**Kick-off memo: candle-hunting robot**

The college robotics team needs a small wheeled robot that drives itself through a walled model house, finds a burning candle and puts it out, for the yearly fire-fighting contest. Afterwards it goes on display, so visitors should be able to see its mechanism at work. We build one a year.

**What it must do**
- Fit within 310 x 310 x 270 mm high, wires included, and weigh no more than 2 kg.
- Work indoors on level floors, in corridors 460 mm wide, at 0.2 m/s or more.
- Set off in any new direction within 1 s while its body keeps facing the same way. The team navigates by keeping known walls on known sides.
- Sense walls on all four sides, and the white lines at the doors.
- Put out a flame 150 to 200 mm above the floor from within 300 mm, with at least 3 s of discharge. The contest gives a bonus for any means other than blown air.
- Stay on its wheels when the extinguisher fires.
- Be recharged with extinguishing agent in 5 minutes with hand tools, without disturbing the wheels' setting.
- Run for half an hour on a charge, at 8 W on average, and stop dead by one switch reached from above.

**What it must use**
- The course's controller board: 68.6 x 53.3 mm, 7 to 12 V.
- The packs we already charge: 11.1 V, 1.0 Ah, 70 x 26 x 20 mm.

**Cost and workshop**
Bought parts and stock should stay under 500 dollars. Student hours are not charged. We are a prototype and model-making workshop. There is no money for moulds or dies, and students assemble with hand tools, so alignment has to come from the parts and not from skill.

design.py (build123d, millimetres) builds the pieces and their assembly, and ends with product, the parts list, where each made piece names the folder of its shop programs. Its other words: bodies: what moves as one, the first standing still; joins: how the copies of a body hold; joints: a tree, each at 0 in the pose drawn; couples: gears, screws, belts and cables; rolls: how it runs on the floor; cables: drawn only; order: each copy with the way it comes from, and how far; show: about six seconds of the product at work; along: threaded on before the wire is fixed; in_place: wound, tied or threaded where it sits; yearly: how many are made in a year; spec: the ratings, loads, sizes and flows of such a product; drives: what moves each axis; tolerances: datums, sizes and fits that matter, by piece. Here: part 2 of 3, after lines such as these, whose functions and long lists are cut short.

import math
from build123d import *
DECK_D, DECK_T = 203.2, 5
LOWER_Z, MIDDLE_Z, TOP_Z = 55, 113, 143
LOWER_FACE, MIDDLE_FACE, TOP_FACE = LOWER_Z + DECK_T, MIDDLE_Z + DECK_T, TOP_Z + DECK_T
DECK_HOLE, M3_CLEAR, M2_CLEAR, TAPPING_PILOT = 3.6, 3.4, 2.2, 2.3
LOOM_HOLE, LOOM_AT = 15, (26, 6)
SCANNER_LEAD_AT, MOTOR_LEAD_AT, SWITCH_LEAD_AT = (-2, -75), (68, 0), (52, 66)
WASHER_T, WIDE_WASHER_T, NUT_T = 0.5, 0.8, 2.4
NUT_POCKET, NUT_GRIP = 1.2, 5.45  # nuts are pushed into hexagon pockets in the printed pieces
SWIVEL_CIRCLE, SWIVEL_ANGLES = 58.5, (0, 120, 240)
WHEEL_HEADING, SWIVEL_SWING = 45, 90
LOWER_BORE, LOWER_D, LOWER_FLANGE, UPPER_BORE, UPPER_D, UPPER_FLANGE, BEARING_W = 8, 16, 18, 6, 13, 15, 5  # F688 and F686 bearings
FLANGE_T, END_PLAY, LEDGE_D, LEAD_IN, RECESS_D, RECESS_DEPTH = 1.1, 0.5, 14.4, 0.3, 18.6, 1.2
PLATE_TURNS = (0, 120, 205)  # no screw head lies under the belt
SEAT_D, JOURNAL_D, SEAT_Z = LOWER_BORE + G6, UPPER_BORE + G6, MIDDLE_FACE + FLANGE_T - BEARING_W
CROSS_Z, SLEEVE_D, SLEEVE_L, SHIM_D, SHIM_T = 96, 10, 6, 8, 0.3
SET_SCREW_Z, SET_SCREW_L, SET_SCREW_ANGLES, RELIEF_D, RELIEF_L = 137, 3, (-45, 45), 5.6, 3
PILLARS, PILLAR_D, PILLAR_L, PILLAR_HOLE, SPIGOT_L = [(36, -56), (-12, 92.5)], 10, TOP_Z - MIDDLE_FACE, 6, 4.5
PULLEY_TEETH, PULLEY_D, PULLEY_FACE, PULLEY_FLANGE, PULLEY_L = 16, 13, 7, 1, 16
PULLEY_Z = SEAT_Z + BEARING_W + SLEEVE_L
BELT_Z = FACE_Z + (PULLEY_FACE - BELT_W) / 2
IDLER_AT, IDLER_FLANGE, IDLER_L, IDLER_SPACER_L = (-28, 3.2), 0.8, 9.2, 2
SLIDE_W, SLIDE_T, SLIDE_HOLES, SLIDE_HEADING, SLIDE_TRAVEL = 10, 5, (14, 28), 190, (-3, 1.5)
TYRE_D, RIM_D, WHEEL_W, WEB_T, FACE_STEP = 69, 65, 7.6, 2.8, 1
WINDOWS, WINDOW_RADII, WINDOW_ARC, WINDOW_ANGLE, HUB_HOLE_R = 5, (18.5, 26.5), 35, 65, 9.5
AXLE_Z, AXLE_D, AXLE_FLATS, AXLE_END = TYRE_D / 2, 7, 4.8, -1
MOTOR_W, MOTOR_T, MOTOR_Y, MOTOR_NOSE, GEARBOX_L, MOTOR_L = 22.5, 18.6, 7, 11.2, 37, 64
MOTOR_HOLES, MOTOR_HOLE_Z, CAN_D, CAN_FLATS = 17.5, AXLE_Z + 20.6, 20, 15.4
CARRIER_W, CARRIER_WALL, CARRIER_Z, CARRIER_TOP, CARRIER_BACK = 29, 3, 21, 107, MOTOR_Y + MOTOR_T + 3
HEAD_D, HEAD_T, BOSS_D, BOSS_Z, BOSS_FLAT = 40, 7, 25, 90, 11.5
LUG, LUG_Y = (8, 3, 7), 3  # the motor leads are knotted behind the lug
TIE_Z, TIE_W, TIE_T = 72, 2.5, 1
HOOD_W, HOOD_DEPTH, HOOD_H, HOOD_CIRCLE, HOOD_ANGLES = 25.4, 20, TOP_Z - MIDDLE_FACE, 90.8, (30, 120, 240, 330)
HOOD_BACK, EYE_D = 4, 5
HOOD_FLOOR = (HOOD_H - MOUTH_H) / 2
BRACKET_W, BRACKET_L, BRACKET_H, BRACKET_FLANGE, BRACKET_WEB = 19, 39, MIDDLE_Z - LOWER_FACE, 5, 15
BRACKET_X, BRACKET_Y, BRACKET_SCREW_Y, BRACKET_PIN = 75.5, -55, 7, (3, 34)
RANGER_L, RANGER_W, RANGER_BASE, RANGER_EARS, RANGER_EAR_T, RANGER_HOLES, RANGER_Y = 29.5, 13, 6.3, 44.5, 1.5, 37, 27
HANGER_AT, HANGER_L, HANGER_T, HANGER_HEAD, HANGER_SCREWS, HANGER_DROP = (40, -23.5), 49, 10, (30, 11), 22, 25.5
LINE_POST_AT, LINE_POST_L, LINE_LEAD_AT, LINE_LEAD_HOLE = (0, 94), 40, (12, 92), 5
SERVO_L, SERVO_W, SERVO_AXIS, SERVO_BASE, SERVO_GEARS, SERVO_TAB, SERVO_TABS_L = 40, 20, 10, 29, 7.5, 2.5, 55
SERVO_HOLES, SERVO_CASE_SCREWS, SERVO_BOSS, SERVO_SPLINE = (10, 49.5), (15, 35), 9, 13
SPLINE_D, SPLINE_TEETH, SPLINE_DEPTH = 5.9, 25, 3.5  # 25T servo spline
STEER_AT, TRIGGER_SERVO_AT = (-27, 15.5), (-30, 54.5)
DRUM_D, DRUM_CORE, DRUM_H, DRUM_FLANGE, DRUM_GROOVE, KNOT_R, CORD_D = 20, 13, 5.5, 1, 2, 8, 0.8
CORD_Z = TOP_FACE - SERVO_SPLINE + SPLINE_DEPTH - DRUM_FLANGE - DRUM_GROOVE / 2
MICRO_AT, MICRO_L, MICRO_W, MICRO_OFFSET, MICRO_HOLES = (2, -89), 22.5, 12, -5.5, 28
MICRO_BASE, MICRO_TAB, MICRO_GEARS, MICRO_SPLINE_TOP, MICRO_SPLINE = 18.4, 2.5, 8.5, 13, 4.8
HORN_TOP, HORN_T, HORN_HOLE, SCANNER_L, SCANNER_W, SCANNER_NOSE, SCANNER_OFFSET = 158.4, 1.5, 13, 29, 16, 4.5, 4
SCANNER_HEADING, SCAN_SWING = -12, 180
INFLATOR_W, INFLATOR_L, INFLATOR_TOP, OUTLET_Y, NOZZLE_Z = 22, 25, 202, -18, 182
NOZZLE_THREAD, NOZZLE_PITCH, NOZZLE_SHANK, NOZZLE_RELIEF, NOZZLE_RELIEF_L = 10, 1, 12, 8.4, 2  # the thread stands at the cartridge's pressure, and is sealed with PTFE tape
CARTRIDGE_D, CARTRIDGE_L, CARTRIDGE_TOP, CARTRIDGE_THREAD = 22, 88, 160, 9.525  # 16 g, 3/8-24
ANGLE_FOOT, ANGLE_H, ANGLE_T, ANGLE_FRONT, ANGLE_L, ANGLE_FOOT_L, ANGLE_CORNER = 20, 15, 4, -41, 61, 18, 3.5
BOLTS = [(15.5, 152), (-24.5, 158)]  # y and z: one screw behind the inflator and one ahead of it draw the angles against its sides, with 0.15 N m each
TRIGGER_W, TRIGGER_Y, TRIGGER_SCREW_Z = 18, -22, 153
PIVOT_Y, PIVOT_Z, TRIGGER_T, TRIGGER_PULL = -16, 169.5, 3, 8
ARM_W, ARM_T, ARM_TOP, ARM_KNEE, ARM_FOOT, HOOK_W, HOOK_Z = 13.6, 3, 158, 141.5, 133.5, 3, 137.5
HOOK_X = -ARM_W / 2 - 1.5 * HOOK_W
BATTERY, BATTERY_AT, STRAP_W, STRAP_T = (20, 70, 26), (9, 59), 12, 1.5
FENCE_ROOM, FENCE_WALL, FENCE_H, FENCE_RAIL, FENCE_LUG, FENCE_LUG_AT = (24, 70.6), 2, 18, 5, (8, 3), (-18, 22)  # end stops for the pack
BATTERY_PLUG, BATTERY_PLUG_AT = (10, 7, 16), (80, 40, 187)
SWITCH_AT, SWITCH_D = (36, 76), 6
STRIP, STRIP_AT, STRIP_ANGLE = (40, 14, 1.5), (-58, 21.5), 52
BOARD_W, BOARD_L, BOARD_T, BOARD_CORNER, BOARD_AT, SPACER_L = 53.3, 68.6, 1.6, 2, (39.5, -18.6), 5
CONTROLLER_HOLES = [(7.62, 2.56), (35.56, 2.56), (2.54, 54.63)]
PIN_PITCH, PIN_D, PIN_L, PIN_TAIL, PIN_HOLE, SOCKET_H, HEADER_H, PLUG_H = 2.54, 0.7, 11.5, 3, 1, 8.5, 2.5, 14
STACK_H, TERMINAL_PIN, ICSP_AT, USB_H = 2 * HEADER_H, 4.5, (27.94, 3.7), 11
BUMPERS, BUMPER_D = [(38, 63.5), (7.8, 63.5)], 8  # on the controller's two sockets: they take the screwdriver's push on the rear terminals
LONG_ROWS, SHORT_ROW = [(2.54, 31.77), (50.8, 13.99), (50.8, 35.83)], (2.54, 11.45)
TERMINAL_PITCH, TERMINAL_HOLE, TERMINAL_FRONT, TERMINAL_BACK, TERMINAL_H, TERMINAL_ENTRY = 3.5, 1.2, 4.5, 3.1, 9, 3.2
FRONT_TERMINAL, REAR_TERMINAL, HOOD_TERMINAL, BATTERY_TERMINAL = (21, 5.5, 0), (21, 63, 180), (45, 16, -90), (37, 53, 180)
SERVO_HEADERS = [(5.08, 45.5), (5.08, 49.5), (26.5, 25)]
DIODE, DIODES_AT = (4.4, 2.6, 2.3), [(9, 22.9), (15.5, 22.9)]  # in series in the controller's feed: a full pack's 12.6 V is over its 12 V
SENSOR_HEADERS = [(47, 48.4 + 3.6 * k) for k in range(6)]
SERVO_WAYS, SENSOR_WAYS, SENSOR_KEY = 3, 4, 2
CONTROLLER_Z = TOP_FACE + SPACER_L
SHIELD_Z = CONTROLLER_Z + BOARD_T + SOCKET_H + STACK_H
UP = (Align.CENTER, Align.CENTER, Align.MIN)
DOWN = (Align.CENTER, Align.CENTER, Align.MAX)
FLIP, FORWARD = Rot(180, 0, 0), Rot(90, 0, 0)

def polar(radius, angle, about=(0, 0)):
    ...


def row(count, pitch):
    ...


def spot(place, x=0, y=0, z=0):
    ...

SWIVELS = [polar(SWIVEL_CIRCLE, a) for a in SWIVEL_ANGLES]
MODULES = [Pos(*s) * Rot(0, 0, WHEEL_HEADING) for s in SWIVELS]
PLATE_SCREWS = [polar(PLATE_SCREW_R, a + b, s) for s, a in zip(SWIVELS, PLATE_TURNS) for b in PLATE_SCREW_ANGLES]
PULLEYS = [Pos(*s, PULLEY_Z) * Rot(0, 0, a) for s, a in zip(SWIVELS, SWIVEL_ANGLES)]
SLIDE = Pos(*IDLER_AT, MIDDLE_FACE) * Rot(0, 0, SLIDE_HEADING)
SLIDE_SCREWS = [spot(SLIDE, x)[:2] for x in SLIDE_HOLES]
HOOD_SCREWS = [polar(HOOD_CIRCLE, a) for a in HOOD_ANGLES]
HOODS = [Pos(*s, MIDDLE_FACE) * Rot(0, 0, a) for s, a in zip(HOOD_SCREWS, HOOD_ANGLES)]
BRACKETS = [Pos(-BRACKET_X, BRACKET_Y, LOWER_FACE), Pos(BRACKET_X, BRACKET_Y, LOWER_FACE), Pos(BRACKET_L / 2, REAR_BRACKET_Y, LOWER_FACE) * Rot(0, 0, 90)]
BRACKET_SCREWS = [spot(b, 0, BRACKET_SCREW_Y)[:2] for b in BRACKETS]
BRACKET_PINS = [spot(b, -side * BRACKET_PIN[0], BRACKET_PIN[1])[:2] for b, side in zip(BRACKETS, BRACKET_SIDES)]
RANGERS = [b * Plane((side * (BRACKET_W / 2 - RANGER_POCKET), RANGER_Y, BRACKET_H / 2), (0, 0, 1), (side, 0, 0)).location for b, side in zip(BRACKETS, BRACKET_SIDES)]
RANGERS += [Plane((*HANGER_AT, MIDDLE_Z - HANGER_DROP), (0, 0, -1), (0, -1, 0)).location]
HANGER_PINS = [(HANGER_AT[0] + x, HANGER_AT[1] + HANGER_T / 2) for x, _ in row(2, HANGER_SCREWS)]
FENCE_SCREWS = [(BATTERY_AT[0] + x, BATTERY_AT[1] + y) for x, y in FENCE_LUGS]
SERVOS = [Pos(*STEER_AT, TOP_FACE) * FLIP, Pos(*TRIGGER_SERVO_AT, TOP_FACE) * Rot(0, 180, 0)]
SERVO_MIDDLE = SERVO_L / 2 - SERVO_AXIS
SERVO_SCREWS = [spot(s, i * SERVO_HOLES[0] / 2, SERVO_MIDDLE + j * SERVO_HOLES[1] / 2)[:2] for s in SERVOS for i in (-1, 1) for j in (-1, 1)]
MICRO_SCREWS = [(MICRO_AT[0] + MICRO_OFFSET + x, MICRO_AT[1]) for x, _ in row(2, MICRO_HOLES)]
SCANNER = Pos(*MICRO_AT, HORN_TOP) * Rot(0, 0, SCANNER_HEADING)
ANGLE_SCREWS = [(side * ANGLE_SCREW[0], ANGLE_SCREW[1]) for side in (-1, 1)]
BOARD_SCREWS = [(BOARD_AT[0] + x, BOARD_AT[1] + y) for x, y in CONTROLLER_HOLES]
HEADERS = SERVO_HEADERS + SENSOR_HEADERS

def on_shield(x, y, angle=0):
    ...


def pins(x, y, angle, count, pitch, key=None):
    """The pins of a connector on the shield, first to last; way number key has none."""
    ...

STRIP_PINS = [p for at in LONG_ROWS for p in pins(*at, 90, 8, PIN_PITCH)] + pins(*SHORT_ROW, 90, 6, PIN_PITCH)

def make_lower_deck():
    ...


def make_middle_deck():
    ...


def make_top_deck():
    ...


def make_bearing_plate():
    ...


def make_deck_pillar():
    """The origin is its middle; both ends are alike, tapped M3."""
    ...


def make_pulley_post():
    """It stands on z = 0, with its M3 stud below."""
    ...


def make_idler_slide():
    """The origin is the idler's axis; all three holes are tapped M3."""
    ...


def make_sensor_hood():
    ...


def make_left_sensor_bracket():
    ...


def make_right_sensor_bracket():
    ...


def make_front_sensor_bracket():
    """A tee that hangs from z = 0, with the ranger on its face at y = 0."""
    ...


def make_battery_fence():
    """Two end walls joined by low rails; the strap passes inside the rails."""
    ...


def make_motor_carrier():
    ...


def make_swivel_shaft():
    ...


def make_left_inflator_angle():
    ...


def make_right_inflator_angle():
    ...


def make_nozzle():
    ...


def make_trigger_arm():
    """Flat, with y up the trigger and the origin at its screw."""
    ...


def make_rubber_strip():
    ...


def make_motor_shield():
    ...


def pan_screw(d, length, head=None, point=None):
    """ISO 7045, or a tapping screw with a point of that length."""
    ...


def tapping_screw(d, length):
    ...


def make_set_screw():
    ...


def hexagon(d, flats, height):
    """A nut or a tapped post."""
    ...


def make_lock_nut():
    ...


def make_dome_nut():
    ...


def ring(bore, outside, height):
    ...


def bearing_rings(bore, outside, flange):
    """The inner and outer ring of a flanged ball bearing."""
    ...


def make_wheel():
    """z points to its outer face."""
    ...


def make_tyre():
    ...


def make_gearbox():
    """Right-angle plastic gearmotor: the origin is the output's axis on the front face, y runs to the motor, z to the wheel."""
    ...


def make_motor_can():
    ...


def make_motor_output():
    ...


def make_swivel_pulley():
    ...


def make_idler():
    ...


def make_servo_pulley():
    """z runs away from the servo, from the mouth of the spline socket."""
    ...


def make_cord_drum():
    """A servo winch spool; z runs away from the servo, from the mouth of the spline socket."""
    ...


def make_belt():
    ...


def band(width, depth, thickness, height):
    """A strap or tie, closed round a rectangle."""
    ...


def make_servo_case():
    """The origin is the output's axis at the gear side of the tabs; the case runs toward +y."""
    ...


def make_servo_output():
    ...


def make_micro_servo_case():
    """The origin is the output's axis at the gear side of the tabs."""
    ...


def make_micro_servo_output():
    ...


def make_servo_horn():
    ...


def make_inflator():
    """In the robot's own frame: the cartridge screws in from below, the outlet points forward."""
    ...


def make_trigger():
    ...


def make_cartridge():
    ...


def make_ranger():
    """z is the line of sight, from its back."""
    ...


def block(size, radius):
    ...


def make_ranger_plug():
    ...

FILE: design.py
def make_phototransistor():
    with BuildPart() as eye:
        Cylinder(EYE_D / 2, 7.6, align=UP)
        fillet(eye.edges().sort_by(Axis.Z)[-1], EYE_D / 2 - 0.1)
        Cylinder(2.9, 1, align=DOWN)
        with Locations(*row(2, PIN_PITCH)):
            Box(0.5, 0.5, 4, align=DOWN)
    return eye.part


def make_flame_scanner():
    """It looks along -x."""
    with BuildPart() as board:
        with BuildSketch(), Locations((-SCANNER_NOSE, SCANNER_OFFSET)):
            RectangleRounded(SCANNER_L, SCANNER_W, 1, align=(Align.MIN, Align.CENTER))
        extrude(amount=BOARD_T)
        with Locations((3 - SCANNER_NOSE, SCANNER_OFFSET + 2, -1.4)):
            Cylinder(1.5, 6, rotation=(0, 90, 0))
        with Locations((8, SCANNER_OFFSET + SCANNER_W / 2 - 2, 0)):
            Box(7.6, 4, 2.5, align=DOWN)
        with Locations((0, 0), (HORN_HOLE, 0)):
            Hole(M2_CLEAR / 2)  # drilled to suit the horn
    return board.part


def make_line_sensor():
    with BuildPart() as board:
        with BuildSketch(), Locations((4, 0)):
            RectangleRounded(18, 12, 1)
        extrude(amount=-BOARD_T)
        with Locations((8, 0, 0)):
            Box(6, 10, 6.6, align=DOWN)
        with Locations((9, 0, 0)):
            Box(2.5, 7.6, 2.5, align=UP)
        Hole(1.6)
    return board.part


def make_main_switch():
    with BuildPart() as switch:
        Box(13, 8, 10, align=DOWN)
        Cylinder(SWITCH_D / 2, DECK_T + 4, align=UP)
        with Locations(Pos(0, 0, DECK_T + 3) * Rot(0, 8, 0)):
            Cylinder(1.4, 10, align=UP)
        with Locations((0, 0, -10)), Locations(*row(2, 9)):
            Box(0.8, 2, 4, align=DOWN)
    return switch.part


def make_controller():
    with BuildPart() as board:
        with BuildSketch():
            Polygon((0, BOARD_L), (0, 2.5), (2.5, 2.5), (5, 0), (38, 0), (40.5, 2.5), (BOARD_W, 2.5), (BOARD_W, BOARD_L), align=None)
            with Locations(*CONTROLLER_HOLES):
                Circle(1.6, mode=Mode.SUBTRACT)
        extrude(amount=BOARD_T, dir=(0, 0, 1))
    return board.part


def socket_strip(ways, height, key=None):
    with BuildPart() as strip:
        Box(ways * PIN_PITCH, 2.5, height, align=UP)
        with Locations(*pins(0, 0, 0, ways, PIN_PITCH, key)):
            Cylinder(PIN_D / 2, min(height, SOCKET_H), align=UP, mode=Mode.SUBTRACT)
    return strip.part


def make_strip_pin():
    with BuildPart() as pin, Locations((0, 0, -PIN_TAIL)):
        Cylinder(PIN_D / 2, PIN_L + STACK_H - HEADER_H, align=UP)
    return pin.part


def make_bumper():
    with BuildPart() as bumper:
        Cylinder(BUMPER_D / 2, SOCKET_H + STACK_H - USB_H, align=UP)
        fillet(bumper.edges().sort_by(Axis.Z)[-1], 0.8)
    return bumper.part


def make_programming_header():
    with BuildPart() as header:
        Box(3 * PIN_PITCH, 2 * PIN_PITCH, HEADER_H, align=UP)
        with GridLocations(PIN_PITCH, PIN_PITCH, 3, 2):
            Cylinder(PIN_D / 2, SOCKET_H, align=UP)
    return header.part


def lead_header(ways, key=None):
    with BuildPart() as header:
        Box(ways * PIN_PITCH, 2.5, HEADER_H, align=UP)
        with Locations((0, 0, -PIN_TAIL)), Locations(*pins(0, 0, 0, ways, PIN_PITCH, key)):
            Cylinder(PIN_D / 2, PIN_L, align=UP)
    return header.part


def terminal_block(ways):
    """Wires enter from -y."""
    with BuildPart() as terminal:
        with BuildSketch(Plane.YZ):
            Polygon((-TERMINAL_FRONT, 0), (TERMINAL_BACK, 0), (TERMINAL_BACK, 6), (2.2, TERMINAL_H), (-2.6, TERMINAL_H), (-TERMINAL_FRONT, 6), align=None)
        extrude(amount=ways * TERMINAL_PITCH / 2, both=True)
        with Locations(*row(ways, TERMINAL_PITCH)):
            Cylinder(0.45, TERMINAL_PIN, align=DOWN)
            with Locations((0, 0, TERMINAL_H)):
                Hole(1.4, 1.5)
            with Locations((0, -TERMINAL_FRONT, TERMINAL_ENTRY)):
                Box(2.6, 5, 3, mode=Mode.SUBTRACT)
    return terminal.part


def named(piece, count, first=1):
    return [f"{piece}-{k}" for k in range(first, first + count)]


def lead(d, finish, *points):
    """A cable through points (x, y, z), or (x, y, z, body) where a moving body carries it."""
    spots = [Vector(p[:3]) for p in points]
    steps = [(b - a).normalized() for a, b in zip(spots, spots[1:])]
    ways = [(a + b).normalized() for a, b in zip(steps[:1] + steps, steps + steps[-1:])]
    return {"d": d, "finish": finish, "through": [[p[3] if len(p) > 3 else "frame", list(s), list(w)] for p, s, w in zip(points, spots, ways)]}


if __name__ == "__main__":
    m3x6, m3x10, m3x12, m3x14, m3x16, m3x20, m3x25, m3x30 = (pan_screw(3, length) for length in (6, 10, 12, 14, 16, 20, 25, 30))
    m2x6, m2x8, m2x10 = (pan_screw(2, length) for length in (6, 8, 10))
    nut, small_nut, washer = hexagon(3, 5.5, NUT_T), hexagon(2, 4, 1.6), ring(3.2, 7, WASHER_T)
    wheel_screw, ranger_screw, dowel_screw = tapping_screw(2.2, 6.5), tapping_screw(2.9, 9.5), tapping_screw(2.9, 13)
    plate, hood, right_bracket, carrier, shaft = make_bearing_plate(), make_sensor_hood(), make_right_sensor_bracket(), make_motor_carrier(), make_swivel_shaft()
    lower_inner, lower_outer = bearing_rings(LOWER_BORE, LOWER_D, LOWER_FLANGE)
    upper_inner, upper_outer = bearing_rings(UPPER_BORE, UPPER_D, UPPER_FLANGE)
    pulley, set_screw, shim = make_swivel_pulley(), make_set_screw(), ring(UPPER_BORE + 0.1, SHIM_D, SHIM_T)
    gearbox, can, motor_output, wheel, tyre = make_gearbox(), make_motor_can(), make_motor_output(), make_wheel(), make_tyre()
    tie, spacer = band(CARRIER_W, CARRIER_BACK - MOTOR_Y, TIE_T, TIE_W), ring(3.2, 5.6, SPACER_L)
    servo_case, servo_output, eye, ranger, ranger_plug = make_servo_case(), make_servo_output(), make_phototransistor(), make_ranger(), make_ranger_plug()
    long_socket, long_pins, header, plug, five_way = socket_strip(8, SOCKET_H), socket_strip(8, STACK_H), lead_header(SERVO_WAYS), socket_strip(SERVO_WAYS, PLUG_H), terminal_block(5)
    sensor_header, sensor_plug = lead_header(SENSOR_WAYS, SENSOR_KEY), socket_strip(SENSOR_WAYS, PLUG_H, SENSOR_KEY)
    pin, lock_nut, dome_nut, bumper, diode = make_strip_pin(), make_lock_nut(), make_dome_nut(), make_bumper(), block(DIODE, 0.3)
    pillar, wide_washer, sleeve = make_deck_pillar(), ring(3.2, 9, WIDE_WASHER_T), ring(LOWER_BORE + 0.2, SLEEVE_D, SLEEVE_L)

    motors = [m * Pos(0, MOTOR_Y, AXLE_Z) * FORWARD for m in MODULES]
    wheels = [m * Pos(0, 0, AXLE_Z) * FORWARD * Rot(0, 0, WINDOW_ANGLE) for m in MODULES]
    sockets = [s * Pos(0, 0, SERVO_SPLINE - SPLINE_DEPTH) for s in SERVOS]
    micro = Pos(*MICRO_AT, TOP_Z)
    controller = Pos(*BOARD_AT, CONTROLLER_Z + BOARD_T)
    line_sensor = Pos(*LINE_POST_AT, LOWER_Z - LINE_POST_L) * Rot(0, 0, -90)
    idler = SLIDE * Pos(0, 0, SLIDE_T + IDLER_SPACER_L)
    under_top, under_middle = TOP_Z - WASHER_T, MIDDLE_Z - WASHER_T

    assembly = Compound(children=[
        Pos(0, 0, MIDDLE_Z) * make_middle_deck(),  # Middle deck-1
        Pos(0, 0, LOWER_Z) * make_lower_deck(),  # Lower deck-1
        Pos(0, 0, TOP_Z) * make_top_deck(),  # Top deck-1
        *[Pos(*s, MIDDLE_FACE + PILLAR_L / 2) * pillar for s in PILLARS],  # Deck pillar
        *[Pos(*s, z) * wide_washer for z in (MIDDLE_Z - WIDE_WASHER_T, TOP_FACE) for s in PILLARS],  # Pillar washer
        *[Pos(*s, MIDDLE_Z - WIDE_WASHER_T) * FLIP * m3x6 for s in PILLARS],  # Pillar screw
        *[Pos(*s, TOP_FACE + WIDE_WASHER_T) * m3x6 for s in PILLARS],  # Pillar screw
        *[Pos(*s, MIDDLE_FACE) * Rot(0, 0, a) * plate for s, a in zip(SWIVELS, PLATE_TURNS)],  # Bearing plate
        *[Pos(*s, z) * washer for z in (MIDDLE_FACE + DECK_T, under_middle) for s in PLATE_SCREWS],  # Plate washer
        *[Pos(*s, MIDDLE_FACE + DECK_T + WASHER_T) * m3x14 for s in PLATE_SCREWS],  # Plate screw
        *[Pos(*s, under_middle) * FLIP * nut for s in PLATE_SCREWS],  # Plate nut
        *[m * shaft for m in MODULES],  # Swivel shaft
        *[m * Pos(0, 0, SEAT_Z) * lower_inner for m in MODULES],  # Lower bearing inner ring
        *[m * Pos(0, 0, SEAT_Z + BEARING_W) * FLIP * lower_outer for m in MODULES],  # Lower bearing outer ring
        *[m * Pos(0, 0, SEAT_Z + BEARING_W) * sleeve for m in MODULES],  # Pulley spacer
        *[m * Pos(0, 0, TOP_Z - FLANGE_T) * upper_inner for m in MODULES],  # Upper bearing inner ring
        *[m * Pos(0, 0, TOP_Z - FLANGE_T) * upper_outer for m in MODULES],  # Upper bearing outer ring
        *[p * pulley for p in PULLEYS],  # Swivel pulley
        *[p * Rot(0, 0, a) * Pos(0, -RELIEF_D / 2 - SET_SCREW_L, SET_SCREW_Z - PULLEY_Z) * FORWARD * set_screw for a in SET_SCREW_ANGLES for p in PULLEYS],  # Set screw
        *[p * Pos(0, 0, PULLEY_L) * shim for p in PULLEYS],  # Shim
        Pos(0, 0, BELT_Z) * make_belt(),  # Belt-1
        SLIDE * make_idler_slide(),  # Idler slide-1
        *[Pos(*s, under_middle) * washer for s in SLIDE_SCREWS],  # Slide washer
        *[Pos(*s, under_middle) * FLIP * m3x10 for s in SLIDE_SCREWS],  # Slide screw
        SLIDE * Pos(0, 0, SLIDE_T) * ring(3.2, 5, IDLER_SPACER_L),  # Idler spacer-1
        idler * ring(3.05, 4.4, IDLER_L),  # Idler inner rings-1
        idler * Pos(0, 0, IDLER_L / 2) * make_idler(),  # Idler-1
        idler * Pos(0, 0, IDLER_L) * washer,  # Idler washer-1
        idler * Pos(0, 0, IDLER_L + WASHER_T) * m3x16,  # Idler screw-1
        Pos(*STEER_AT, MIDDLE_FACE) * make_pulley_post(),  # Pulley post-1
        Pos(*STEER_AT, MIDDLE_Z - WIDE_WASHER_T) * wide_washer,  # Pulley post washer-1
        Pos(*STEER_AT, MIDDLE_Z - WIDE_WASHER_T) * FLIP * nut,  # Pulley post nut-1
        *[m * carrier for m in MODULES],  # Motor carrier
        *[m * Pos(0, -BOSS_FLAT, CROSS_Z) * FORWARD * washer for m in MODULES],  # Cross spring washer
        *[m * Pos(0, -BOSS_FLAT - WASHER_T, CROSS_Z) * FORWARD * m3x16 for m in MODULES],  # Cross screw
        *[m * gearbox for m in motors],  # Gearmotor case
        *[m * Pos(0, GEARBOX_L - MOTOR_NOSE, -MOTOR_T / 2) * Rot(-90, 0, 0) * can for m in motors],  # Gearmotor can
        *[m * Rot(0, 0, WINDOW_ANGLE) * motor_output for m in motors],  # Gearmotor output
        *[m * Pos(x, MOTOR_HOLE_Z - AXLE_Z) * m3x25 for m in motors for x, _ in row(2, MOTOR_HOLES)],  # Motor screw
        *[m * Pos(x, MOTOR_HOLE_Z - AXLE_Z, MOTOR_Y - CARRIER_BACK + NUT_POCKET) * FLIP * Rot(0, 0, 90) * lock_nut for m in motors for x, _ in row(2, MOTOR_HOLES)],  # Motor lock nut
        *[m * Pos(0, (MOTOR_Y + CARRIER_BACK) / 2, TIE_Z) * tie for m in MODULES],  # Cable tie
        *[w * wheel for w in wheels],  # Wheel
        *[w * tyre for w in wheels],  # Tyre
        *[w * Pos(0, 0, WHEEL_W / 2 - FACE_STEP) * wheel_screw for w in wheels],  # Wheel screw
        *[h * hood for h in HOODS],  # Sensor hood
        *[h * Pos(0, HOOD_DEPTH / 2, HOOD_H / 2) * FORWARD * eye for h in HOODS],  # Phototransistor
        *[Pos(*s, z) * washer for z in (under_middle, TOP_FACE) for s in HOOD_SCREWS],  # Hood washer
        *[Pos(*s, under_middle) * FLIP * m3x12 for s in HOOD_SCREWS],  # Hood screw
        *[Pos(*s, TOP_FACE + WASHER_T) * m3x12 for s in HOOD_SCREWS],  # Hood screw
        *[h * Pos(0, 0, z) * nut for z in (HOOD_FLOOR - NUT_POCKET, HOOD_H - HOOD_FLOOR + NUT_POCKET - NUT_T) for h in HOODS],  # Hood nut
        BRACKETS[0] * make_left_sensor_bracket(),  # Left sensor bracket-1
        *[b * right_bracket for b in BRACKETS[1:]],  # Right sensor bracket
        Pos(*HANGER_AT, MIDDLE_Z) * make_front_sensor_bracket(),  # Front sensor bracket-1
        *[r * ranger for r in RANGERS],  # Range sensor
        *[r * Pos(0, -RANGER_W / 2, 1) * ranger_plug for r in RANGERS],  # Range sensor plug
        *[r * Pos(x, 0, RANGER_EAR_T) * ranger_screw for r in RANGERS for x, _ in row(2, RANGER_HOLES)],  # Sensor screw
        *[Pos(*s, z) * washer for z, more in ((MIDDLE_FACE, HANGER_PINS), (LOWER_Z - WASHER_T, [])) for s in BRACKET_SCREWS + BRACKET_PINS + more],  # Bracket washer
        *[Pos(*s, MIDDLE_FACE + WASHER_T) * m3x16 for s in BRACKET_SCREWS],  # Bracket screw
        *[Pos(*s, LOWER_Z - WASHER_T) * FLIP * m3x16 for s in BRACKET_SCREWS[1:]],  # Bracket screw
        Pos(*BRACKET_SCREWS[0], LOWER_Z - WASHER_T) * FLIP * m3x20,  # Long bracket screw-1
        *[b * Pos(0, BRACKET_SCREW_Y, z) * nut for z in (BRACKET_H - BRACKET_FLANGE + NUT_POCKET - NUT_T, BRACKET_FLANGE - NUT_POCKET) for b in BRACKETS],  # Bracket nut
        *[Pos(*s, MIDDLE_FACE + WASHER_T) * dowel_screw for s in BRACKET_PINS + HANGER_PINS],  # Bracket tapping screw
        *[Pos(*s, LOWER_Z - WASHER_T) * FLIP * dowel_screw for s in BRACKET_PINS],  # Bracket tapping screw
        line_sensor * hexagon(3, 5.5, LINE_POST_L),  # Line sensor post-1
        line_sensor * make_line_sensor(),  # Line sensor-1
        line_sensor * Pos(0, 0, -BOARD_T) * FLIP * spacer,  # Skid spacer-1
        line_sensor * Pos(0, 0, -BOARD_T - SPACER_L) * FLIP * m3x12,  # Line sensor screw-1
        Pos(*LINE_POST_AT, LOWER_FACE) * washer,  # Post washer-1
        Pos(*LINE_POST_AT, LOWER_FACE + WASHER_T) * m3x12,  # Post screw-1
        *[s * servo_case for s in SERVOS],  # Servo case
        *[s * servo_output for s in SERVOS],  # Servo output
        *[s * Pos(i * SERVO_CASE_SCREWS[0] / 2, SERVO_MIDDLE + j * SERVO_CASE_SCREWS[1] / 2, 1.4 - SERVO_BASE) * FLIP * m2x10 for s in SERVOS for i in (-1, 1) for j in (-1, 1)],  # Servo case screw
        *[Pos(*s, TOP_FACE + SERVO_TAB) * m3x12 for s in SERVO_SCREWS],  # Servo screw
        *[Pos(*s, under_top) * washer for s in SERVO_SCREWS],  # Servo washer
        *[Pos(*s, under_top) * FLIP * nut for s in SERVO_SCREWS],  # Servo nut
        sockets[0] * make_servo_pulley(),  # Servo pulley-1
        sockets[1] * make_cord_drum(),  # Cord drum-1
        sockets[1] * Pos(0, 0, DRUM_H) * m3x6,  # Drum screw-1
        micro * make_micro_servo_case(),  # Micro servo case-1
        micro * Rot(0, 0, SCANNER_HEADING) * make_micro_servo_output(),  # Micro servo output-1
        *[Pos(*s, TOP_FACE) * m2x10 for s in MICRO_SCREWS],  # Micro servo screw
        *[Pos(*s, TOP_Z - MICRO_TAB) * FLIP * Rot(0, 0, 90) * small_nut for s in MICRO_SCREWS],  # Micro servo nut
        SCANNER * make_servo_horn(),  # Servo horn-1
        SCANNER * make_flame_scanner(),  # Flame scanner-1
        SCANNER * Pos(0, 0, BOARD_T) * m2x8,  # Horn screw-1
        SCANNER * Pos(HORN_HOLE, 0, BOARD_T) * m2x6,  # Scanner screw-1
        SCANNER * Pos(HORN_HOLE, 0, -HORN_T) * FLIP * small_nut,  # Scanner nut-1
        make_inflator(),  # Inflator head-1
        make_trigger(),  # Inflator trigger-1
        Pos(0, OUTLET_Y, NOZZLE_Z) * FORWARD * make_nozzle(),  # Nozzle-1
        Pos(0, 0, CARTRIDGE_TOP) * make_cartridge(),  # Gas cartridge-1
        Pos(0, TRIGGER_Y + TRIGGER_T + ARM_T, TRIGGER_SCREW_Z) * FORWARD * make_trigger_arm(),  # Trigger arm-1
        Pos(0, TRIGGER_Y, TRIGGER_SCREW_Z) * FORWARD * m3x6,  # Trigger screw-1
        Pos(-INFLATOR_W / 2, 0, TOP_FACE) * Rot(0, 0, 180) * make_left_inflator_angle(),  # Left inflator angle-1
        Pos(INFLATOR_W / 2, 0, TOP_FACE) * make_right_inflator_angle(),  # Right inflator angle-1
        *[Pos(INFLATOR_W / 2 + ANGLE_T, y, z) * Rot(0, 90, 0) * washer for y, z in BOLTS],  # Inflator spring washer
        *[Pos(INFLATOR_W / 2 + ANGLE_T + WASHER_T, y, z) * Rot(0, 90, 0) * m3x30 for y, z in BOLTS],  # Inflator screw
        *[Pos(*s, under_top) * FLIP * m3x12 for s in ANGLE_SCREWS],  # Angle screw
        *[Pos(*s, under_top) * washer for s in ANGLE_SCREWS],  # Angle washer
        *[Pos(*s, TOP_FACE + ANGLE_T) * dome_nut for s in ANGLE_SCREWS],  # Angle nut
        Pos(*BATTERY_AT, TOP_FACE) * make_battery_fence(),  # Battery fence-1
        *[Pos(*s, TOP_FACE + FENCE_LUG[1]) * m3x12 for s in FENCE_SCREWS],  # Fence screw
        *[Pos(*s, under_top) * washer for s in FENCE_SCREWS],  # Fence washer
        *[Pos(*s, under_top) * FLIP * nut for s in FENCE_SCREWS],  # Fence nut
        Pos(*BATTERY_AT, TOP_FACE) * block(BATTERY, 2),  # Battery-1
        Pos(*BATTERY_AT, TOP_Z + (DECK_T + BATTERY[2]) / 2) * FORWARD * band(BATTERY[0], DECK_T + BATTERY[2], STRAP_T, STRAP_W),  # Battery strap-1
        Pos(*BATTERY_PLUG_AT) * block(BATTERY_PLUG, 1),  # Battery plug-1
        Pos(*SWITCH_AT, TOP_Z) * make_main_switch(),  # Main switch-1
        Pos(*SWITCH_AT, TOP_FACE) * hexagon(SWITCH_D, 10, 3),  # Switch nut-1
        Pos(*STRIP_AT, TOP_FACE) * Rot(0, 0, STRIP_ANGLE) * make_rubber_strip(),  # Rubber strip-1
        Pos(*BOARD_AT, CONTROLLER_Z) * make_controller(),  # Controller board-1
        *[controller * Pos(*at, SOCKET_H) * Rot(0, 0, 90) * FLIP * long_socket for at in LONG_ROWS],  # Controller long socket
        controller * Pos(*SHORT_ROW, SOCKET_H) * Rot(0, 0, 90) * FLIP * socket_strip(6, SOCKET_H),  # Controller short socket-1
        controller * Pos(17, 23) * block((10, 35, 7), 0.4),  # Controller chip-1
        controller * Pos(38, 66.5) * block((12, 16, USB_H), 0.4),  # Controller USB socket-1
        controller * Pos(*ICSP_AT) * make_programming_header(),  # Controller programming header-1
        controller * Pos(7.8, 64.5) * block((9, 13.4, USB_H), 0.4),  # Controller power socket-1
        *[controller * Pos(*at, USB_H) * bumper for at in BUMPERS],  # Shield bumper
        *[Pos(*s, TOP_FACE) * spacer for s in BOARD_SCREWS],  # Board spacer
        controller * Pos(*CONTROLLER_HOLES[0]) * m3x25,  # Long board screw-1
        *[controller * Pos(*s) * m3x12 for s in CONTROLLER_HOLES[1:]],  # Board screw
        Pos(*BOARD_AT, SHIELD_Z) * make_motor_shield(),  # Motor shield-1
        *[on_shield(*at, 90) * Pos(0, 0, -BOARD_T) * FLIP * long_pins for at in LONG_ROWS],  # Long pin strip
        on_shield(*SHORT_ROW, 90) * Pos(0, 0, -BOARD_T) * FLIP * socket_strip(6, STACK_H),  # Short pin strip-1
        *[on_shield(*at) * Pos(0, 0, -BOARD_T) * FLIP * pin for at in STRIP_PINS],  # Strip pin
        *[on_shield(*at) * five_way for at in (FRONT_TERMINAL, REAR_TERMINAL)],  # Motor terminal
        on_shield(*HOOD_TERMINAL) * terminal_block(8),  # Sensor terminal-1
        on_shield(*BATTERY_TERMINAL) * terminal_block(2),  # Battery terminal-1
        *[on_shield(*at) * diode for at in DIODES_AT],  # Feed diode
        *[on_shield(*at) * header for at in SERVO_HEADERS],  # Lead header
        *[on_shield(*at) * Pos(0, 0, HEADER_H) * plug for at in SERVO_HEADERS],  # Lead plug
        *[on_shield(*at) * sensor_header for at in SENSOR_HEADERS],  # Keyed lead header
        *[on_shield(*at) * Pos(0, 0, HEADER_H) * sensor_plug for at in SENSOR_HEADERS],  # Keyed lead plug
    ])

CLEAR, IVORY, BLACK, STEEL = "clear", "#efe6cb plastic", "black plastic", "zinc steel"
GEARMOTOR = "plastic DC gear motor 143:1 with right-angle shaft, 6 V 0.7 A, 78 rpm, 0.37 N m"
SERVO = "standard hobby servo with potentiometer, 6 V 0.8 A, 0.36 N m"
MICRO_SERVO = "9 g micro servo SG90 with potentiometer, 6 V 0.6 A, 0.16 N m"
INFLATOR = "CO2 tyre inflator with sprung trigger valve"
CONTROLLER = "Arduino Uno controller module, 7 to 12 V"
PIN_HEADER = "two-storey breakaway pin header, 2.54 pitch, 3 A"
RANGER = "Sharp GP2D120 infrared range sensor, 40 to 300 mm, 5 V 33 mA"
LOWER_BEARING, UPPER_BEARING = "flanged ball bearing F688ZZ 8x16x5", "flanged ball bearing F686ZZ 6x13x5"
IDLER = "GT2 idler pulley, 16 teeth, on two ball bearings, 3 mm bore"
SIDES = ("front", "right", "left")
AXLE_WAY, ROLL_WAY = [*polar(1, WHEEL_HEADING + 180), 0], [*polar(1, WHEEL_HEADING + 90), 0]
SWIVEL_RANGE = [90 - WHEEL_HEADING - SWIVEL_SWING, 90 - WHEEL_HEADING + SWIVEL_SWING]
CORD_R = (DRUM_CORE + CORD_D) / 2
DRUM_TURN = round(TRIGGER_PULL * (PIVOT_Z - HOOK_Z) / CORD_R)


def made(folder, material, finish, **more):
    return {"folder": folder, "material": material, "finish": finish, **more}


def bought(name, material, finish, grams, **more):
    return {"bought": name, "material": material, "finish": finish, "grams": grams, **more}


def thread(male, d, pitch, start, end):
    return {"male": male, "d": d, "pitch": pitch, "from": list(start), "to": list(end)}


def put(copies, way, travel):
    return {"put": [copies] if isinstance(copies, str) else copies, "from": list(way), "travel": travel}


def into_pocket(nut, lift, way):
    """A nut comes in by the open side, and is then pushed down (lift 1) or up (-1) into its pocket."""
    return {"put": [nut], "path": [[0, 0, lift * NUT_T], [20 * v for v in way]]}


def group(name, first, *steps):
    return {"group": name, "steps": [{"put": [first] if isinstance(first, str) else first}, *steps]}

ABOVE, BELOW, FRONT, RIGHT = (0, 0, 1), (0, 0, -1), (0, -1, 0), (1, 0, 0)
INBOARD, OUTBOARD = AXLE_WAY, [-v for v in AXLE_WAY]
HOOD_WAYS = [(*polar(1, a), 0) for a in HOOD_ANGLES]
RANGER_WAYS, FLANGE_WAYS = [(-1, 0, 0), RIGHT, (0, 1, 0), FRONT], [FRONT, FRONT, RIGHT]
SET_SCREW_WAYS = [(*polar(1, a + b), 0) for b in SET_SCREW_ANGLES for a in SWIVEL_ANGLES]
BRACKET_NAMES = ["Left sensor bracket-1", *named("Right sensor bracket", 2)]
CONTROLLER_PARTS = ["Controller board-1", *named("Controller long socket", 3), "Controller short socket-1", "Controller chip-1", "Controller USB socket-1", "Controller power socket-1", "Controller programming header-1"]
PIN_STRIPS, PINS = [*named("Long pin strip", 3), "Short pin strip-1"], named("Strip pin", len(STRIP_PINS))
LEAD_HEADERS, LEAD_PLUGS = (named(f"Lead {half}", len(SERVO_HEADERS)) + named(f"Keyed lead {half}", len(SENSOR_HEADERS)) for half in ("header", "plug"))
CONNECTORS = [*named("Motor terminal", 2), "Sensor terminal-1", "Battery terminal-1", *LEAD_HEADERS]
DIODES = named("Feed diode", len(DIODES_AT))


def loom(k, *heights):
    """The k-th lead's way through the loom holes."""
    return [(*polar(5 if k < 10 else 1.5, 36 * k + 144 * (k > 10), LOOM_AT), z) for z in heights]


def into_plug(k):
    return [spot(on_shield(*HEADERS[k]), z=HEADER_H + PLUG_H + above) for above in (5, 0)]


def into_terminal(terminal, ways, way):
    return [spot(on_shield(*terminal), (way - (ways + 1) / 2) * TERMINAL_PITCH, -out, TERMINAL_ENTRY) for out in (7.5, 2)]


def beside(points, dx=0, dy=0, dz=0):
    return [(p[0] + dx, p[1] + dy, p[2] + dz) for p in points]


def motor_leads(k, finishes, run, terminal, first_way):
    """Both leads leave the carrier through its lug, on the swivel axis, so that steering neither draws on them nor flexes the tags."""
    tag, eye = AXLE_Z - MOTOR_NOSE + MOTOR_L + 0.5, BOSS_Z - LUG[2] / 2
    return [lead(1.3, finish, *[(*spot(MODULES[k], *p), f"{SIDES[k]} swivel") for p in ((7 * s, MOTOR_Y + MOTOR_T / 2, tag), (4 * s, 11, tag), (0.7 * s, LUG_Y + 2, eye), (0.7 * s, LUG_Y - 3, eye))],
                 *beside(run, 0.7 * s), *into_terminal(terminal, 5, first_way + (s > 0))) for s, finish in zip((-1, 1), finishes)]


def servo_leads(d, finishes, outlet, run, step, header):
    """Signal, plus and minus, side by side; outlet is where they leave the case, with x across them and y outward."""
    return [lead(d, finish, spot(outlet, 2.2 * s), spot(outlet, 1.8 * s, 2), *beside(run, *(s * v for v in step)), *beside(into_plug(header), s * PIN_PITCH))
            for s, finish in zip((-1, 0, 1), finishes)]


def hood_lead(k, finish, run, way):
    # Its two cores are drawn as one, which ends between their two ways
    return lead(1.8, finish, spot(HOODS[k], 0, HOOD_DEPTH / 2 + 4, HOOD_H / 2), *run, *into_terminal(HOOD_TERMINAL, 8, way + 0.5))


def ranger_lead(k, finish, run, header):
    # Three cores drawn as one, as are the line sensor's and the scanner's
    return lead(2, finish, *[spot(RANGERS[k], 0, -y, 3.5) for y in (15, 17)], *run, *into_plug(header))


RED, DARK_RED, ORANGE, YELLOW, BROWN, WHITE, DARK = (f"{colour} rubber" for colour in ("#d8452b", "#7d2227", "#ec7f2c", "#ebc22a", "#6e3a24", "#e6e2dc", "#1c1c1e"))
SERVO_OUTLET = Pos(0, -SERVO_AXIS - 1.5, 4 - SERVO_BASE) * FLIP
MICRO_OUTLET = Pos(*MICRO_AT, TOP_Z) * Pos(MICRO_OFFSET + MICRO_L / 2, 0, 3 - MICRO_BASE) * Rot(0, 0, -90)
STEER_RUN = [(-26.7, 32.5, 174.5), (-26, 35, 179), (-25, 35.5, 186), (-23, 33, 204), (-27, 35, 214), (-34, 40, 216), (-40, 45, 209), (-36, 47, 201), (-24, 45, 196), (-4, 40, 193), (19, 34, 198), (35, 29, 203), (43, 27, 198.5)]
TRIGGER_RUN = [(-32, 37, 172), (-37, 34.5, 169), (-47, 34, 164), (-63, 30, 166), (-74, 24, 176), (-65, 18, 188), (-46, 16, 194), (-19, 18, 197), (8, 19, 197), (40, 16, 202), (56, 10, 203), (64, 7, 197.5)]
SCAN_RUN = [(13, -87.5, 128.5), (15.5, -83, 130), (15.5, -76, 133), (14, -55, 137), (17, -22, 137), *loom(9, 141, 150), (19, -8, 172), (14.5, -17, 188), (13.5, -15, 199), (16, -4, 205), (26, 15, 205), (39, 29, 200.5)]
BATTERY_RUN = [(14, 27, 174), (17, 24, 183), (24, 22, 191), (35, 24, 199), (50, 30, 207), (64, 36, 212), (73, 38.5, 212.5), (78.5, 39.7, 208.5), (80, 40, 203)]

# Supply rails
#   11.1 V, 2.9 A: battery, cable plug, 4 A fuse on the shield, main switch (the stop: it cuts every drive); feeds the converter and, through two diodes that take off 1.4 V, the controller.
#   6 V, 5 A: step-down converter U1; feeds bridges U2 and U3, the three servos and U5, which take 4.5 A with all six drives at stall. It stops below 9.3 V, to spare the pack.
#   5 V, 0.16 A: regulator U5; feeds the rangers, line sensor and flame scanner.
#   5 V, 0.06 A: the controller's regulator; feeds its chip, the bridges' logic.
# Right and front gearmotors, 0.7 A each: U2 (1.2 A a bridge), front terminal. Left gearmotor: U3, rear terminal. No brakes or encoders.
# The controller ramps the wheels: over 1.7 m/s2 the robot rocks back onto its skid.
# For a candle close behind, it sets the wheels fore and aft and drives the rear two against each other, to turn the body.
# Steering, scanner and trigger servos, 0.8, 0.6 and 0.8 A: D12, D13 and D9, three-core leads to lead headers 1 to 3.
# Front ranger: three-core lead to keyed lead header 1, then U4 and A5.
# Line sensor, flame scanner and the left, rear and right rangers: A4, A3 and A2 to A0, three-core leads to keyed lead headers 2 to 6.
CABLES = [
    *[lead(d, finish, *beside(BATTERY_RUN, 0, dy)) for d, finish, dy in ((2.6, DARK, -1.4), (2, RED, 1.4))],
    *[lead(1.6, finish, (x, 41, 187), (x - 0.5, 44.5, 183.5), (x - 1.5, 46.5, 178.5), (x - 1.5, 45.2, 174.8), *into_terminal(BATTERY_TERMINAL, 2, way)) for finish, x, way in ((RED, 79.5, 1), (DARK, 76.5, 2))],
    *[lead(1.6, RED, (SWITCH_AT[0] + 4.5 * s, SWITCH_AT[1], TOP_Z - 14), (SWITCH_AT[0] + 3 + 3.5 * s, SWITCH_AT[1] - 3, 123.5), (47 + s, 68, 122.5), (52 + s, 66 + s, 129),
           *[(SWITCH_LEAD_AT[0] + s, SWITCH_LEAD_AT[1] + s, z) for z in (140, 151)], (54 + 2 * s, 61 + s, 167.5), *into_terminal(REAR_TERMINAL, 5, way)) for s, way in ((1, 4), (-1, 5))],
    *motor_leads(0, (ORANGE, BROWN), [(9, -62, 86), (21, -55, 82), (24, -36, 74), (30, -13, 77), (48, -10.5, 92), (63, -7.5, 104), (66.5, -1.5, 112), (66.5, -1.5, 119), (65, -15, 130), (63, -25, 141), (63, -25, 149), (64, -26, 165.5)], FRONT_TERMINAL, 4),
    *motor_leads(1, (RED, ORANGE), [(68, 22, 80), (75, 7, 88), (73, -2, 102), (69.5, 1, 112), (69.5, 1.5, 120), (66, -10, 133), (61, -26, 140), (61, -27.5, 149), (57, -26, 165.5)], FRONT_TERMINAL, 1),
    *motor_leads(2, (DARK_RED, DARK_RED), [(-30, 24, 79), (-6, 20, 88), (13, 13, 101), *loom(7, 112, 130, 150), (30, 10, 168), (35, 22, 185), (40, 44, 189), (55, 57, 184.5), (63, 59, 177.5)], REAR_TERMINAL, 1),
    *servo_leads(1.3, (ORANGE, RED, BROWN), SERVOS[0] * SERVO_OUTLET, STEER_RUN, (1.3, 0, 0), 0),
    *servo_leads(1.1, (ORANGE, RED, BROWN), MICRO_OUTLET, SCAN_RUN, (0.8, -0.8, 0), 1),
    *servo_leads(1.3, (YELLOW, RED, DARK), SERVOS[1] * SERVO_OUTLET, TRIGGER_RUN, (0, 0, -1.3), 2),
    lead(2, ORANGE, (*spot(SCANNER, 4.2, SCANNER_OFFSET + SCANNER_W / 2 - 2, -1.3), "scanner"), (2.5, -77.5, 155), (*SCANNER_LEAD_AT, 146), (2, -73, 139.5), (11, -70, 137.5), (19, -56, 137), (22, -24, 136), (25, -6, 135), *loom(0, 142, 150),
         (31, 8, 176), (46, 28, 200), (53, 32, 210), (62, 35, 215), (77, 35, 211), (86.5, 36.5, 200), *into_plug(5)),
    lead(2, ORANGE, (0, LINE_POST_AT[1] - 9, LOWER_Z - LINE_POST_L + 2.5), (1, 86, 24), (*LINE_LEAD_AT, 46), (*LINE_LEAD_AT, 62), (20, 91, 78), (25, 80, 98), (21, 63, 107), (8, 44, 106), (8, 21, 103), (15.5, 6, 103),
         *loom(9, 112, 120), *loom(10, 134, 150), (32, 12, 178), (50, 22, 195), (70, 28, 204), (80, 31, 209), (87, 33, 205), *into_plug(4)),
    ranger_lead(0, DARK_RED, [(-78, -52, 88), (-70, -52, 92), (-61, -47, 97), (-44, -26, 103), (-14, -18, 105), (10, -12, 105), *loom(8, 113, 130, 150), (29, 14, 176), (40, 38, 196), (62, 50, 201), (82, 49, 209), (89, 43, 205)], 6),
    ranger_lead(1, DARK, [(88, 0, 89), (102, 16, 104), (102, 30, 128), (100, 37, 158), (101, 44, 180), (101, 47, 192), (98.5, 47.8, 198), (93, 47.8, 199.5), (88, 47.8, 197)], 8),
    ranger_lead(2, WHITE, [(-31, 81, 88), (-31, 72, 94), (-20, 62, 102), (-2, 44, 104), (11, 20, 106), (19, 10, 109.5), *loom(10, 114), *loom(6, 126, 150), (27, 18, 176), (38, 42, 194), (62, 55, 197), (82, 53, 203), (88, 46.5, 200.5)], 7),
    ranger_lead(3, BROWN, [(19, -23, 91), (20, -11, 101), *loom(0, 112, 120), *loom(1, 134, 150), (33, 6, 174), (50, 17, 192), (72, 24, 201), (85, 28.5, 199)], 3),
    hood_lead(0, RED, [(43, -62, 131), (50, -43, 133), (62, -31, 138), (65, -28.5, 144), (65, -28.5, 150), (63, -29, 169), (61, -26, 179.5), (62, -20, 184.5), (67, -15, 183), (72.5, -13.3, 176.5)], 7),
    hood_lead(1, WHITE, [(61, 47, 128), (45, 54, 123), (27, 42, 122), (26, 22, 123), *loom(4, 138, 150), (35, 11, 175), (48, 12, 185.5), (64, 12, 181.5)], 1),
    hood_lead(2, DARK_RED, [(-61, 47, 128), (-45, 53, 123), (-25, 44, 122), (0, 30, 122), (19, 17, 124), *loom(5, 138, 150), (34, 7, 177), (47, 4, 186.5), (62, 1, 181.5)], 3),
    hood_lead(3, BROWN, [(-33, -55, 126), (-17, -32, 121.5), (8, -25, 121.5), (22, -9, 123), *loom(2, 138, 150), (35, 1, 173), (48, -3, 182.5), (63, -5, 179.5)], 5),
    lead(CORD_D, "#d9d4c7 fabric", *[(*polar(KNOT_R, 180, TRIGGER_SERVO_AT), CORD_Z - below, "drum") for below in (2.5, 0.6)],
         (*polar(CORD_R + 0.1, 150, TRIGGER_SERVO_AT), CORD_Z, "drum"), *[(*polar(CORD_R + 0.1, a, TRIGGER_SERVO_AT), CORD_Z) for a in (120, 105, 100)],
         (HOOK_X, TRIGGER_Y + TRIGGER_T + ARM_T, HOOK_Z, "trigger")),
]

product = {
    "name": "Three-wheel synchro-drive fire-fighting robot",
    "yearly": 1,
    "pieces": {
        "Lower deck": made("lower_deck", "acrylic", CLEAR),
        "Middle deck": made("middle_deck", "acrylic", CLEAR),
        "Top deck": made("top_deck", "acrylic", CLEAR),
        "Bearing plate": made("bearing_plate", "acrylic", CLEAR),
        "Sensor hood": made("sensor_hood", "ABS", IVORY),
        "Left sensor bracket": made("left_sensor_bracket", "ABS", IVORY),
        "Right sensor bracket": made("right_sensor_bracket", "ABS", IVORY),
        "Front sensor bracket": made("front_sensor_bracket", "ABS", IVORY),
        "Motor carrier": made("motor_carrier", "ABS", IVORY),
        "Battery fence": made("battery_fence", "ABS", IVORY),
        "Deck pillar": made("deck_pillar", "aluminium 6061-T6", "aluminium"),
        "Pulley post": made("pulley_post", "brass C360", "brass"),
        "Idler slide": made("idler_slide", "aluminium 5052-H32", "aluminium"),
        "Swivel shaft": made("swivel_shaft", "aluminium 6061-T6", "aluminium"),
        "Left inflator angle": made("left_inflator_angle", "aluminium 6063-T6", "aluminium"),
        "Right inflator angle": made("right_inflator_angle", "aluminium 6063-T6", "aluminium"),
        "Trigger arm": made("trigger_arm", "aluminium 5052-H32", "aluminium"),
        "Nozzle": made("nozzle", "brass C360", "brass", threads=[thread(True, NOZZLE_THREAD, NOZZLE_PITCH, (0, 0, -NOZZLE_SHANK), (0, 0, -NOZZLE_RELIEF_L))]),
        "Rubber strip": made("rubber_strip", "rubber EPDM", "#3c3c3e rubber"),
        "Motor shield": made("motor_shield", "FR4", "#13834f plastic"),  # the green is solder mask
        "Lower bearing inner ring": bought(LOWER_BEARING, "bearing steel 100Cr6", "steel", 1.4),
        "Lower bearing outer ring": bought(LOWER_BEARING, "bearing steel 100Cr6", "steel", 3.2),
        "Upper bearing inner ring": bought(UPPER_BEARING, "bearing steel 100Cr6", "steel", 0.8),
        "Upper bearing outer ring": bought(UPPER_BEARING, "bearing steel 100Cr6", "steel", 2),
        "Shim": bought("shim ring 6x8x0.3", "stainless steel 304", "steel", 0.05),
        "Pulley spacer": bought("spacer 8.2 x 10 x 6", "aluminium 6061-T6", "aluminium", 0.4),
        "Idler spacer": bought("spacer 3.2 x 5 x 2", "brass C360", "brass", 0.2),
        "Idler": bought(IDLER, "aluminium 6061-T6", "aluminium", 1.8),
        "Idler inner rings": bought(IDLER, "bearing steel 100Cr6", "steel", 0.4),  # both rings and their shims as one piece
        "Cord drum": bought("servo winch spool for a 25T spline, 13 mm core", "aluminium 6061-T6", "aluminium", 2.5),
        "Swivel pulley": bought("GT2 timing pulley, 16 teeth, 6 mm bore", "aluminium 6061-T6", "aluminium", 3.5,
                                threads=[thread(False, 3, 0.5, *[(*polar(d / 2, a), SET_SCREW_Z - PULLEY_Z) for d in (PULLEY_D, UPPER_BORE)]) for a in SET_SCREW_ANGLES]),
        "Servo pulley": bought("GT2 timing pulley, 16 teeth, for a 25T servo spline", "aluminium 6061-T6", "aluminium", 2.5),
        "Belt": bought("double-sided toothed belt GT2, 360 x 6, aramid cords", "TPU", "#b79a58 rubber", 3),
        "Gearmotor case": bought(GEARMOTOR, "ABS", "#e6ddc9 plastic", 12),
        "Gearmotor can": bought(GEARMOTOR, "steel DC01", STEEL, 18),
        "Gearmotor output": bought(GEARMOTOR, "acetal (POM)", "white plastic", 2),
        "Wheel": bought("69 mm hobby wheel for a 7 mm double-flat shaft", "ABS", BLACK, 11),
        "Tyre": bought("rubber tyre band 69 x 7.6", "rubber NR", "#2b2828 rubber", 3.5),
        "Cable tie": bought("cable tie 2.5 x 140", "PA6", "#cfcac6 plastic", 0.3, flexible=True),
        "Servo case": bought(SERVO, "ABS", "#232326 plastic", 39,
                             threads=[thread(False, 2, 0.4, (x, y, 1.4 - SERVO_BASE), (x, y, 13 - SERVO_BASE)) for x, _ in row(2, SERVO_CASE_SCREWS[0]) for y in (SERVO_MIDDLE - SERVO_CASE_SCREWS[1] / 2, SERVO_MIDDLE + SERVO_CASE_SCREWS[1] / 2)]),
        "Servo output": bought(SERVO, "brass C360", "brass", 2, threads=[thread(False, 3, 0.5, (0, 0, SERVO_SPLINE), (0, 0, SERVO_SPLINE - 7))]),
        "Micro servo case": bought(MICRO_SERVO, "PC", "#123fb4 plastic", 8.5),
        "Micro servo output": bought(MICRO_SERVO, "acetal (POM)", "white plastic", 0.3, threads=[thread(False, 2, 0.4, (0, 0, MICRO_SPLINE_TOP), (0, 0, MICRO_SPLINE_TOP - 5))]),
        "Servo horn": bought("single-arm horn for a 20T micro spline", "PA6", "white plastic", 0.3),
        "Flame scanner": bought("infrared flame sensor module, 5 V 2 mA", "FR4", "#24262b plastic", 2),
        "Phototransistor": bought("5 mm infrared phototransistor, 940 nm, 5 V", "PC", CLEAR, 0.3),
        "Range sensor": bought(RANGER, "ABS", BLACK, 3.5),
        "Range sensor plug": bought(RANGER, "PA6", "white plastic", 0.3),  # the sensor's socket and the lead's plug as one piece
        "Line sensor": bought("TCRT5000 reflectance sensor module, 5 V 20 mA", "FR4", BLACK, 2),
        "Line sensor post": bought("hexagon standoff M3 x 40, tapped both ends", "aluminium 6061-T6", "aluminium", 2.3,
                                   threads=[thread(False, 3, 0.5, (0, 0, 0), (0, 0, 10)), thread(False, 3, 0.5, (0, 0, LINE_POST_L), (0, 0, LINE_POST_L - 10))]),
        "Inflator head": bought(INFLATOR, "PA6-GF30", "#2a2a2d plastic", 42,
                                threads=[thread(False, NOZZLE_THREAD, NOZZLE_PITCH, (0, OUTLET_Y, NOZZLE_Z), (0, OUTLET_Y + NOZZLE_SHANK + 2, NOZZLE_Z)),
                                         thread(False, CARTRIDGE_THREAD, 1.058, (0, 0, TOP_FACE), (0, 0, CARTRIDGE_TOP))]),
        "Inflator trigger": bought(INFLATOR, "PA6-GF30", BLACK, 2),
        "Gas cartridge": bought("16 g CO2 cartridge, 3/8-24 thread", "steel DC01", "#b5a784 paint", 58, threads=[thread(True, CARTRIDGE_THREAD, 1.058, (0, 0, -13), (0, 0, 0))]),
        "Battery": bought("lithium-polymer battery 11.1 V 1.0 Ah, with protection board and thermistor", "PVC", "#2f86c0 plastic", 85),
        "Battery strap": bought("hook-and-loop strap 12 x 150", "fabric", "#e4d9c0 fabric", 1.5, flexible=True),
        "Battery plug": bought("keyed two-pole cable plug and socket, 9 A", "PA6", "#f1ece2 plastic", 2),  # both halves as one piece, hanging in the leads; parted to charge
        "Main switch": bought("toggle switch 28 V 6 A, main and stop switch", "PA6", "steel", 5, threads=[thread(True, SWITCH_D, 0.75, (0, 0, 0), (0, 0, DECK_T + 4))]),
        "Switch nut": {"bought": "ISO4035 M6x0.75"},
        "Controller board": bought(CONTROLLER, "FR4", "#15506e paint", 14),
        "Controller long socket": bought(CONTROLLER, "PBT-GF30", BLACK, 0.7),
        "Controller short socket": bought(CONTROLLER, "PBT-GF30", BLACK, 0.5),
        "Controller chip": bought(CONTROLLER, "bakelite", BLACK, 3.5),
        "Controller USB socket": bought(CONTROLLER, "steel DC01", "steel", 3),
        "Controller power socket": bought(CONTROLLER, "PBT-GF30", BLACK, 1.5),
        "Controller programming header": bought(CONTROLLER, "brass C260", BLACK, 0.4),
        **{f"{use} spacer": bought("nylon spacer 3.2 x 5.6 x 5", "PA6", "white plastic", 0.1) for use in ("Board", "Skid")},
        "Shield bumper": bought("self-adhesive bumper 8 x 2.5", "TPU", CLEAR, 0.15),
        "Long pin strip": bought(PIN_HEADER, "PBT-GF30", BLACK, 0.4),
        "Short pin strip": bought(PIN_HEADER, "PBT-GF30", BLACK, 0.3),
        "Strip pin": bought(PIN_HEADER, "brass C260", "brass", 0.05),
        "Lead header": bought("pin header 1x3, 2.54 pitch, 3 A", "brass C260", BLACK, 0.2),  # three brass pins in a plastic strip, as one piece
        "Lead plug": bought("three-way servo lead plug, 2.54 pitch, 3 A", "PBT-GF30", BLACK, 0.4),
        "Keyed lead header": bought("pin header 1x4 with pin 2 left out as a key, 2.54 pitch, 3 A", "brass C260", BLACK, 0.2),  # pins and strip as one piece
        "Keyed lead plug": bought("four-way crimp plug with a polarising peg in way 2, 2.54 pitch, 3 A", "PBT-GF30", BLACK, 0.5),
        "Motor terminal": bought("screw terminal block, 5 ways, 3.5 pitch, 10 A", "PA6", "#5c9c52 plastic", 3.5),
        "Sensor terminal": bought("screw terminal block, 8 ways, 3.5 pitch, 10 A", "PA6", "#5c9c52 plastic", 5.5),
        "Battery terminal": bought("screw terminal block, 2 ways, 3.5 pitch, 10 A", "PA6", "#5c9c52 plastic", 1.5),
        "Feed diode": bought("silicon rectifier diode S1G, 1 A", "bakelite", BLACK, 0.06),
        "Set screw": {"bought": "ISO4026 M3x3"},  # with medium thread lock, which is kept off the acrylic
        "Motor lock nut": {"bought": "ISO10511 M3"},
        **{f"{use} spring washer": {"bought": "DIN137 M3"} for use in ("Cross", "Inflator")},
        "Wheel screw": {"bought": "TAPPING 2.2x6.5", "finish": "blackened steel"},
        "Inflator screw": {"bought": "ISO7045 M3x30", "finish": "blackened steel"},
        "Sensor screw": {"bought": "TAPPING 2.9x9.5"},
        "Bracket tapping screw": {"bought": "TAPPING 2.9x13"},
        **{f"{use} screw": {"bought": f"ISO7045 {size}"} for size, uses in {
            "M2x6": ["Scanner"], "M2x8": ["Horn"], "M2x10": ["Servo case", "Micro servo"], "M3x6": ["Pillar", "Drum", "Trigger"], "M3x10": ["Slide"],
            "M3x12": ["Servo", "Post", "Hood", "Angle", "Fence", "Board", "Line sensor"], "M3x14": ["Plate"], "M3x16": ["Cross", "Bracket", "Idler"],
            "M3x20": ["Long bracket"], "M3x25": ["Motor", "Long board"]}.items() for use in uses},
        **{f"{use} nut": {"bought": "ISO4032 M3"} for use in ("Plate", "Hood", "Bracket", "Servo", "Fence", "Pulley post")},
        "Angle nut": {"bought": "DIN1587 M3"},
        **{f"{use} nut": {"bought": "ISO4032 M2"} for use in ("Micro servo", "Scanner")},
        **{f"{use} washer": {"bought": "NYLON M3"} for use in ("Plate", "Hood", "Bracket", "Post", "Servo", "Angle", "Fence")},
        **{f"{use} washer": {"bought": "ISO7089 M3"} for use in ("Slide", "Idler")},
        **{f"{use} washer": bought("wide washer ISO 7093, 3.2 x 9 x 0.8", "steel DC01", STEEL, 0.35) for use in ("Pillar", "Pulley post")},
    },
    "bodies": {
        "frame": ["Middle deck-1"],
        **{f"{side} swivel": [f"{piece}-{k}" for piece in ("Swivel shaft", "Lower bearing inner ring", "Upper bearing inner ring", "Pulley spacer", "Swivel pulley", "Set screw", "Shim", "Motor carrier", "Cross spring washer", "Cross screw", "Gearmotor case", "Gearmotor can", "Cable tie")]
           + [f"Set screw-{k + 3}"] + named("Motor screw", 2, 2 * k - 1) + named("Motor lock nut", 2, 2 * k - 1) for k, side in enumerate(SIDES, 1)},
        **{f"{side} wheel": [f"{piece}-{k}" for piece in ("Gearmotor output", "Wheel", "Tyre", "Wheel screw")] for k, side in enumerate(SIDES, 1)},
        "steering pulley": ["Servo output-1", "Servo pulley-1"],
        "idler": ["Idler-1"],
        "drum": ["Servo output-2", "Cord drum-1", "Drum screw-1"],
        "trigger": ["Inflator trigger-1", "Trigger arm-1", "Trigger screw-1"],
        "scanner": ["Micro servo output-1", "Servo horn-1", "Flame scanner-1", "Horn screw-1", "Scanner screw-1", "Scanner nut-1"],
    },
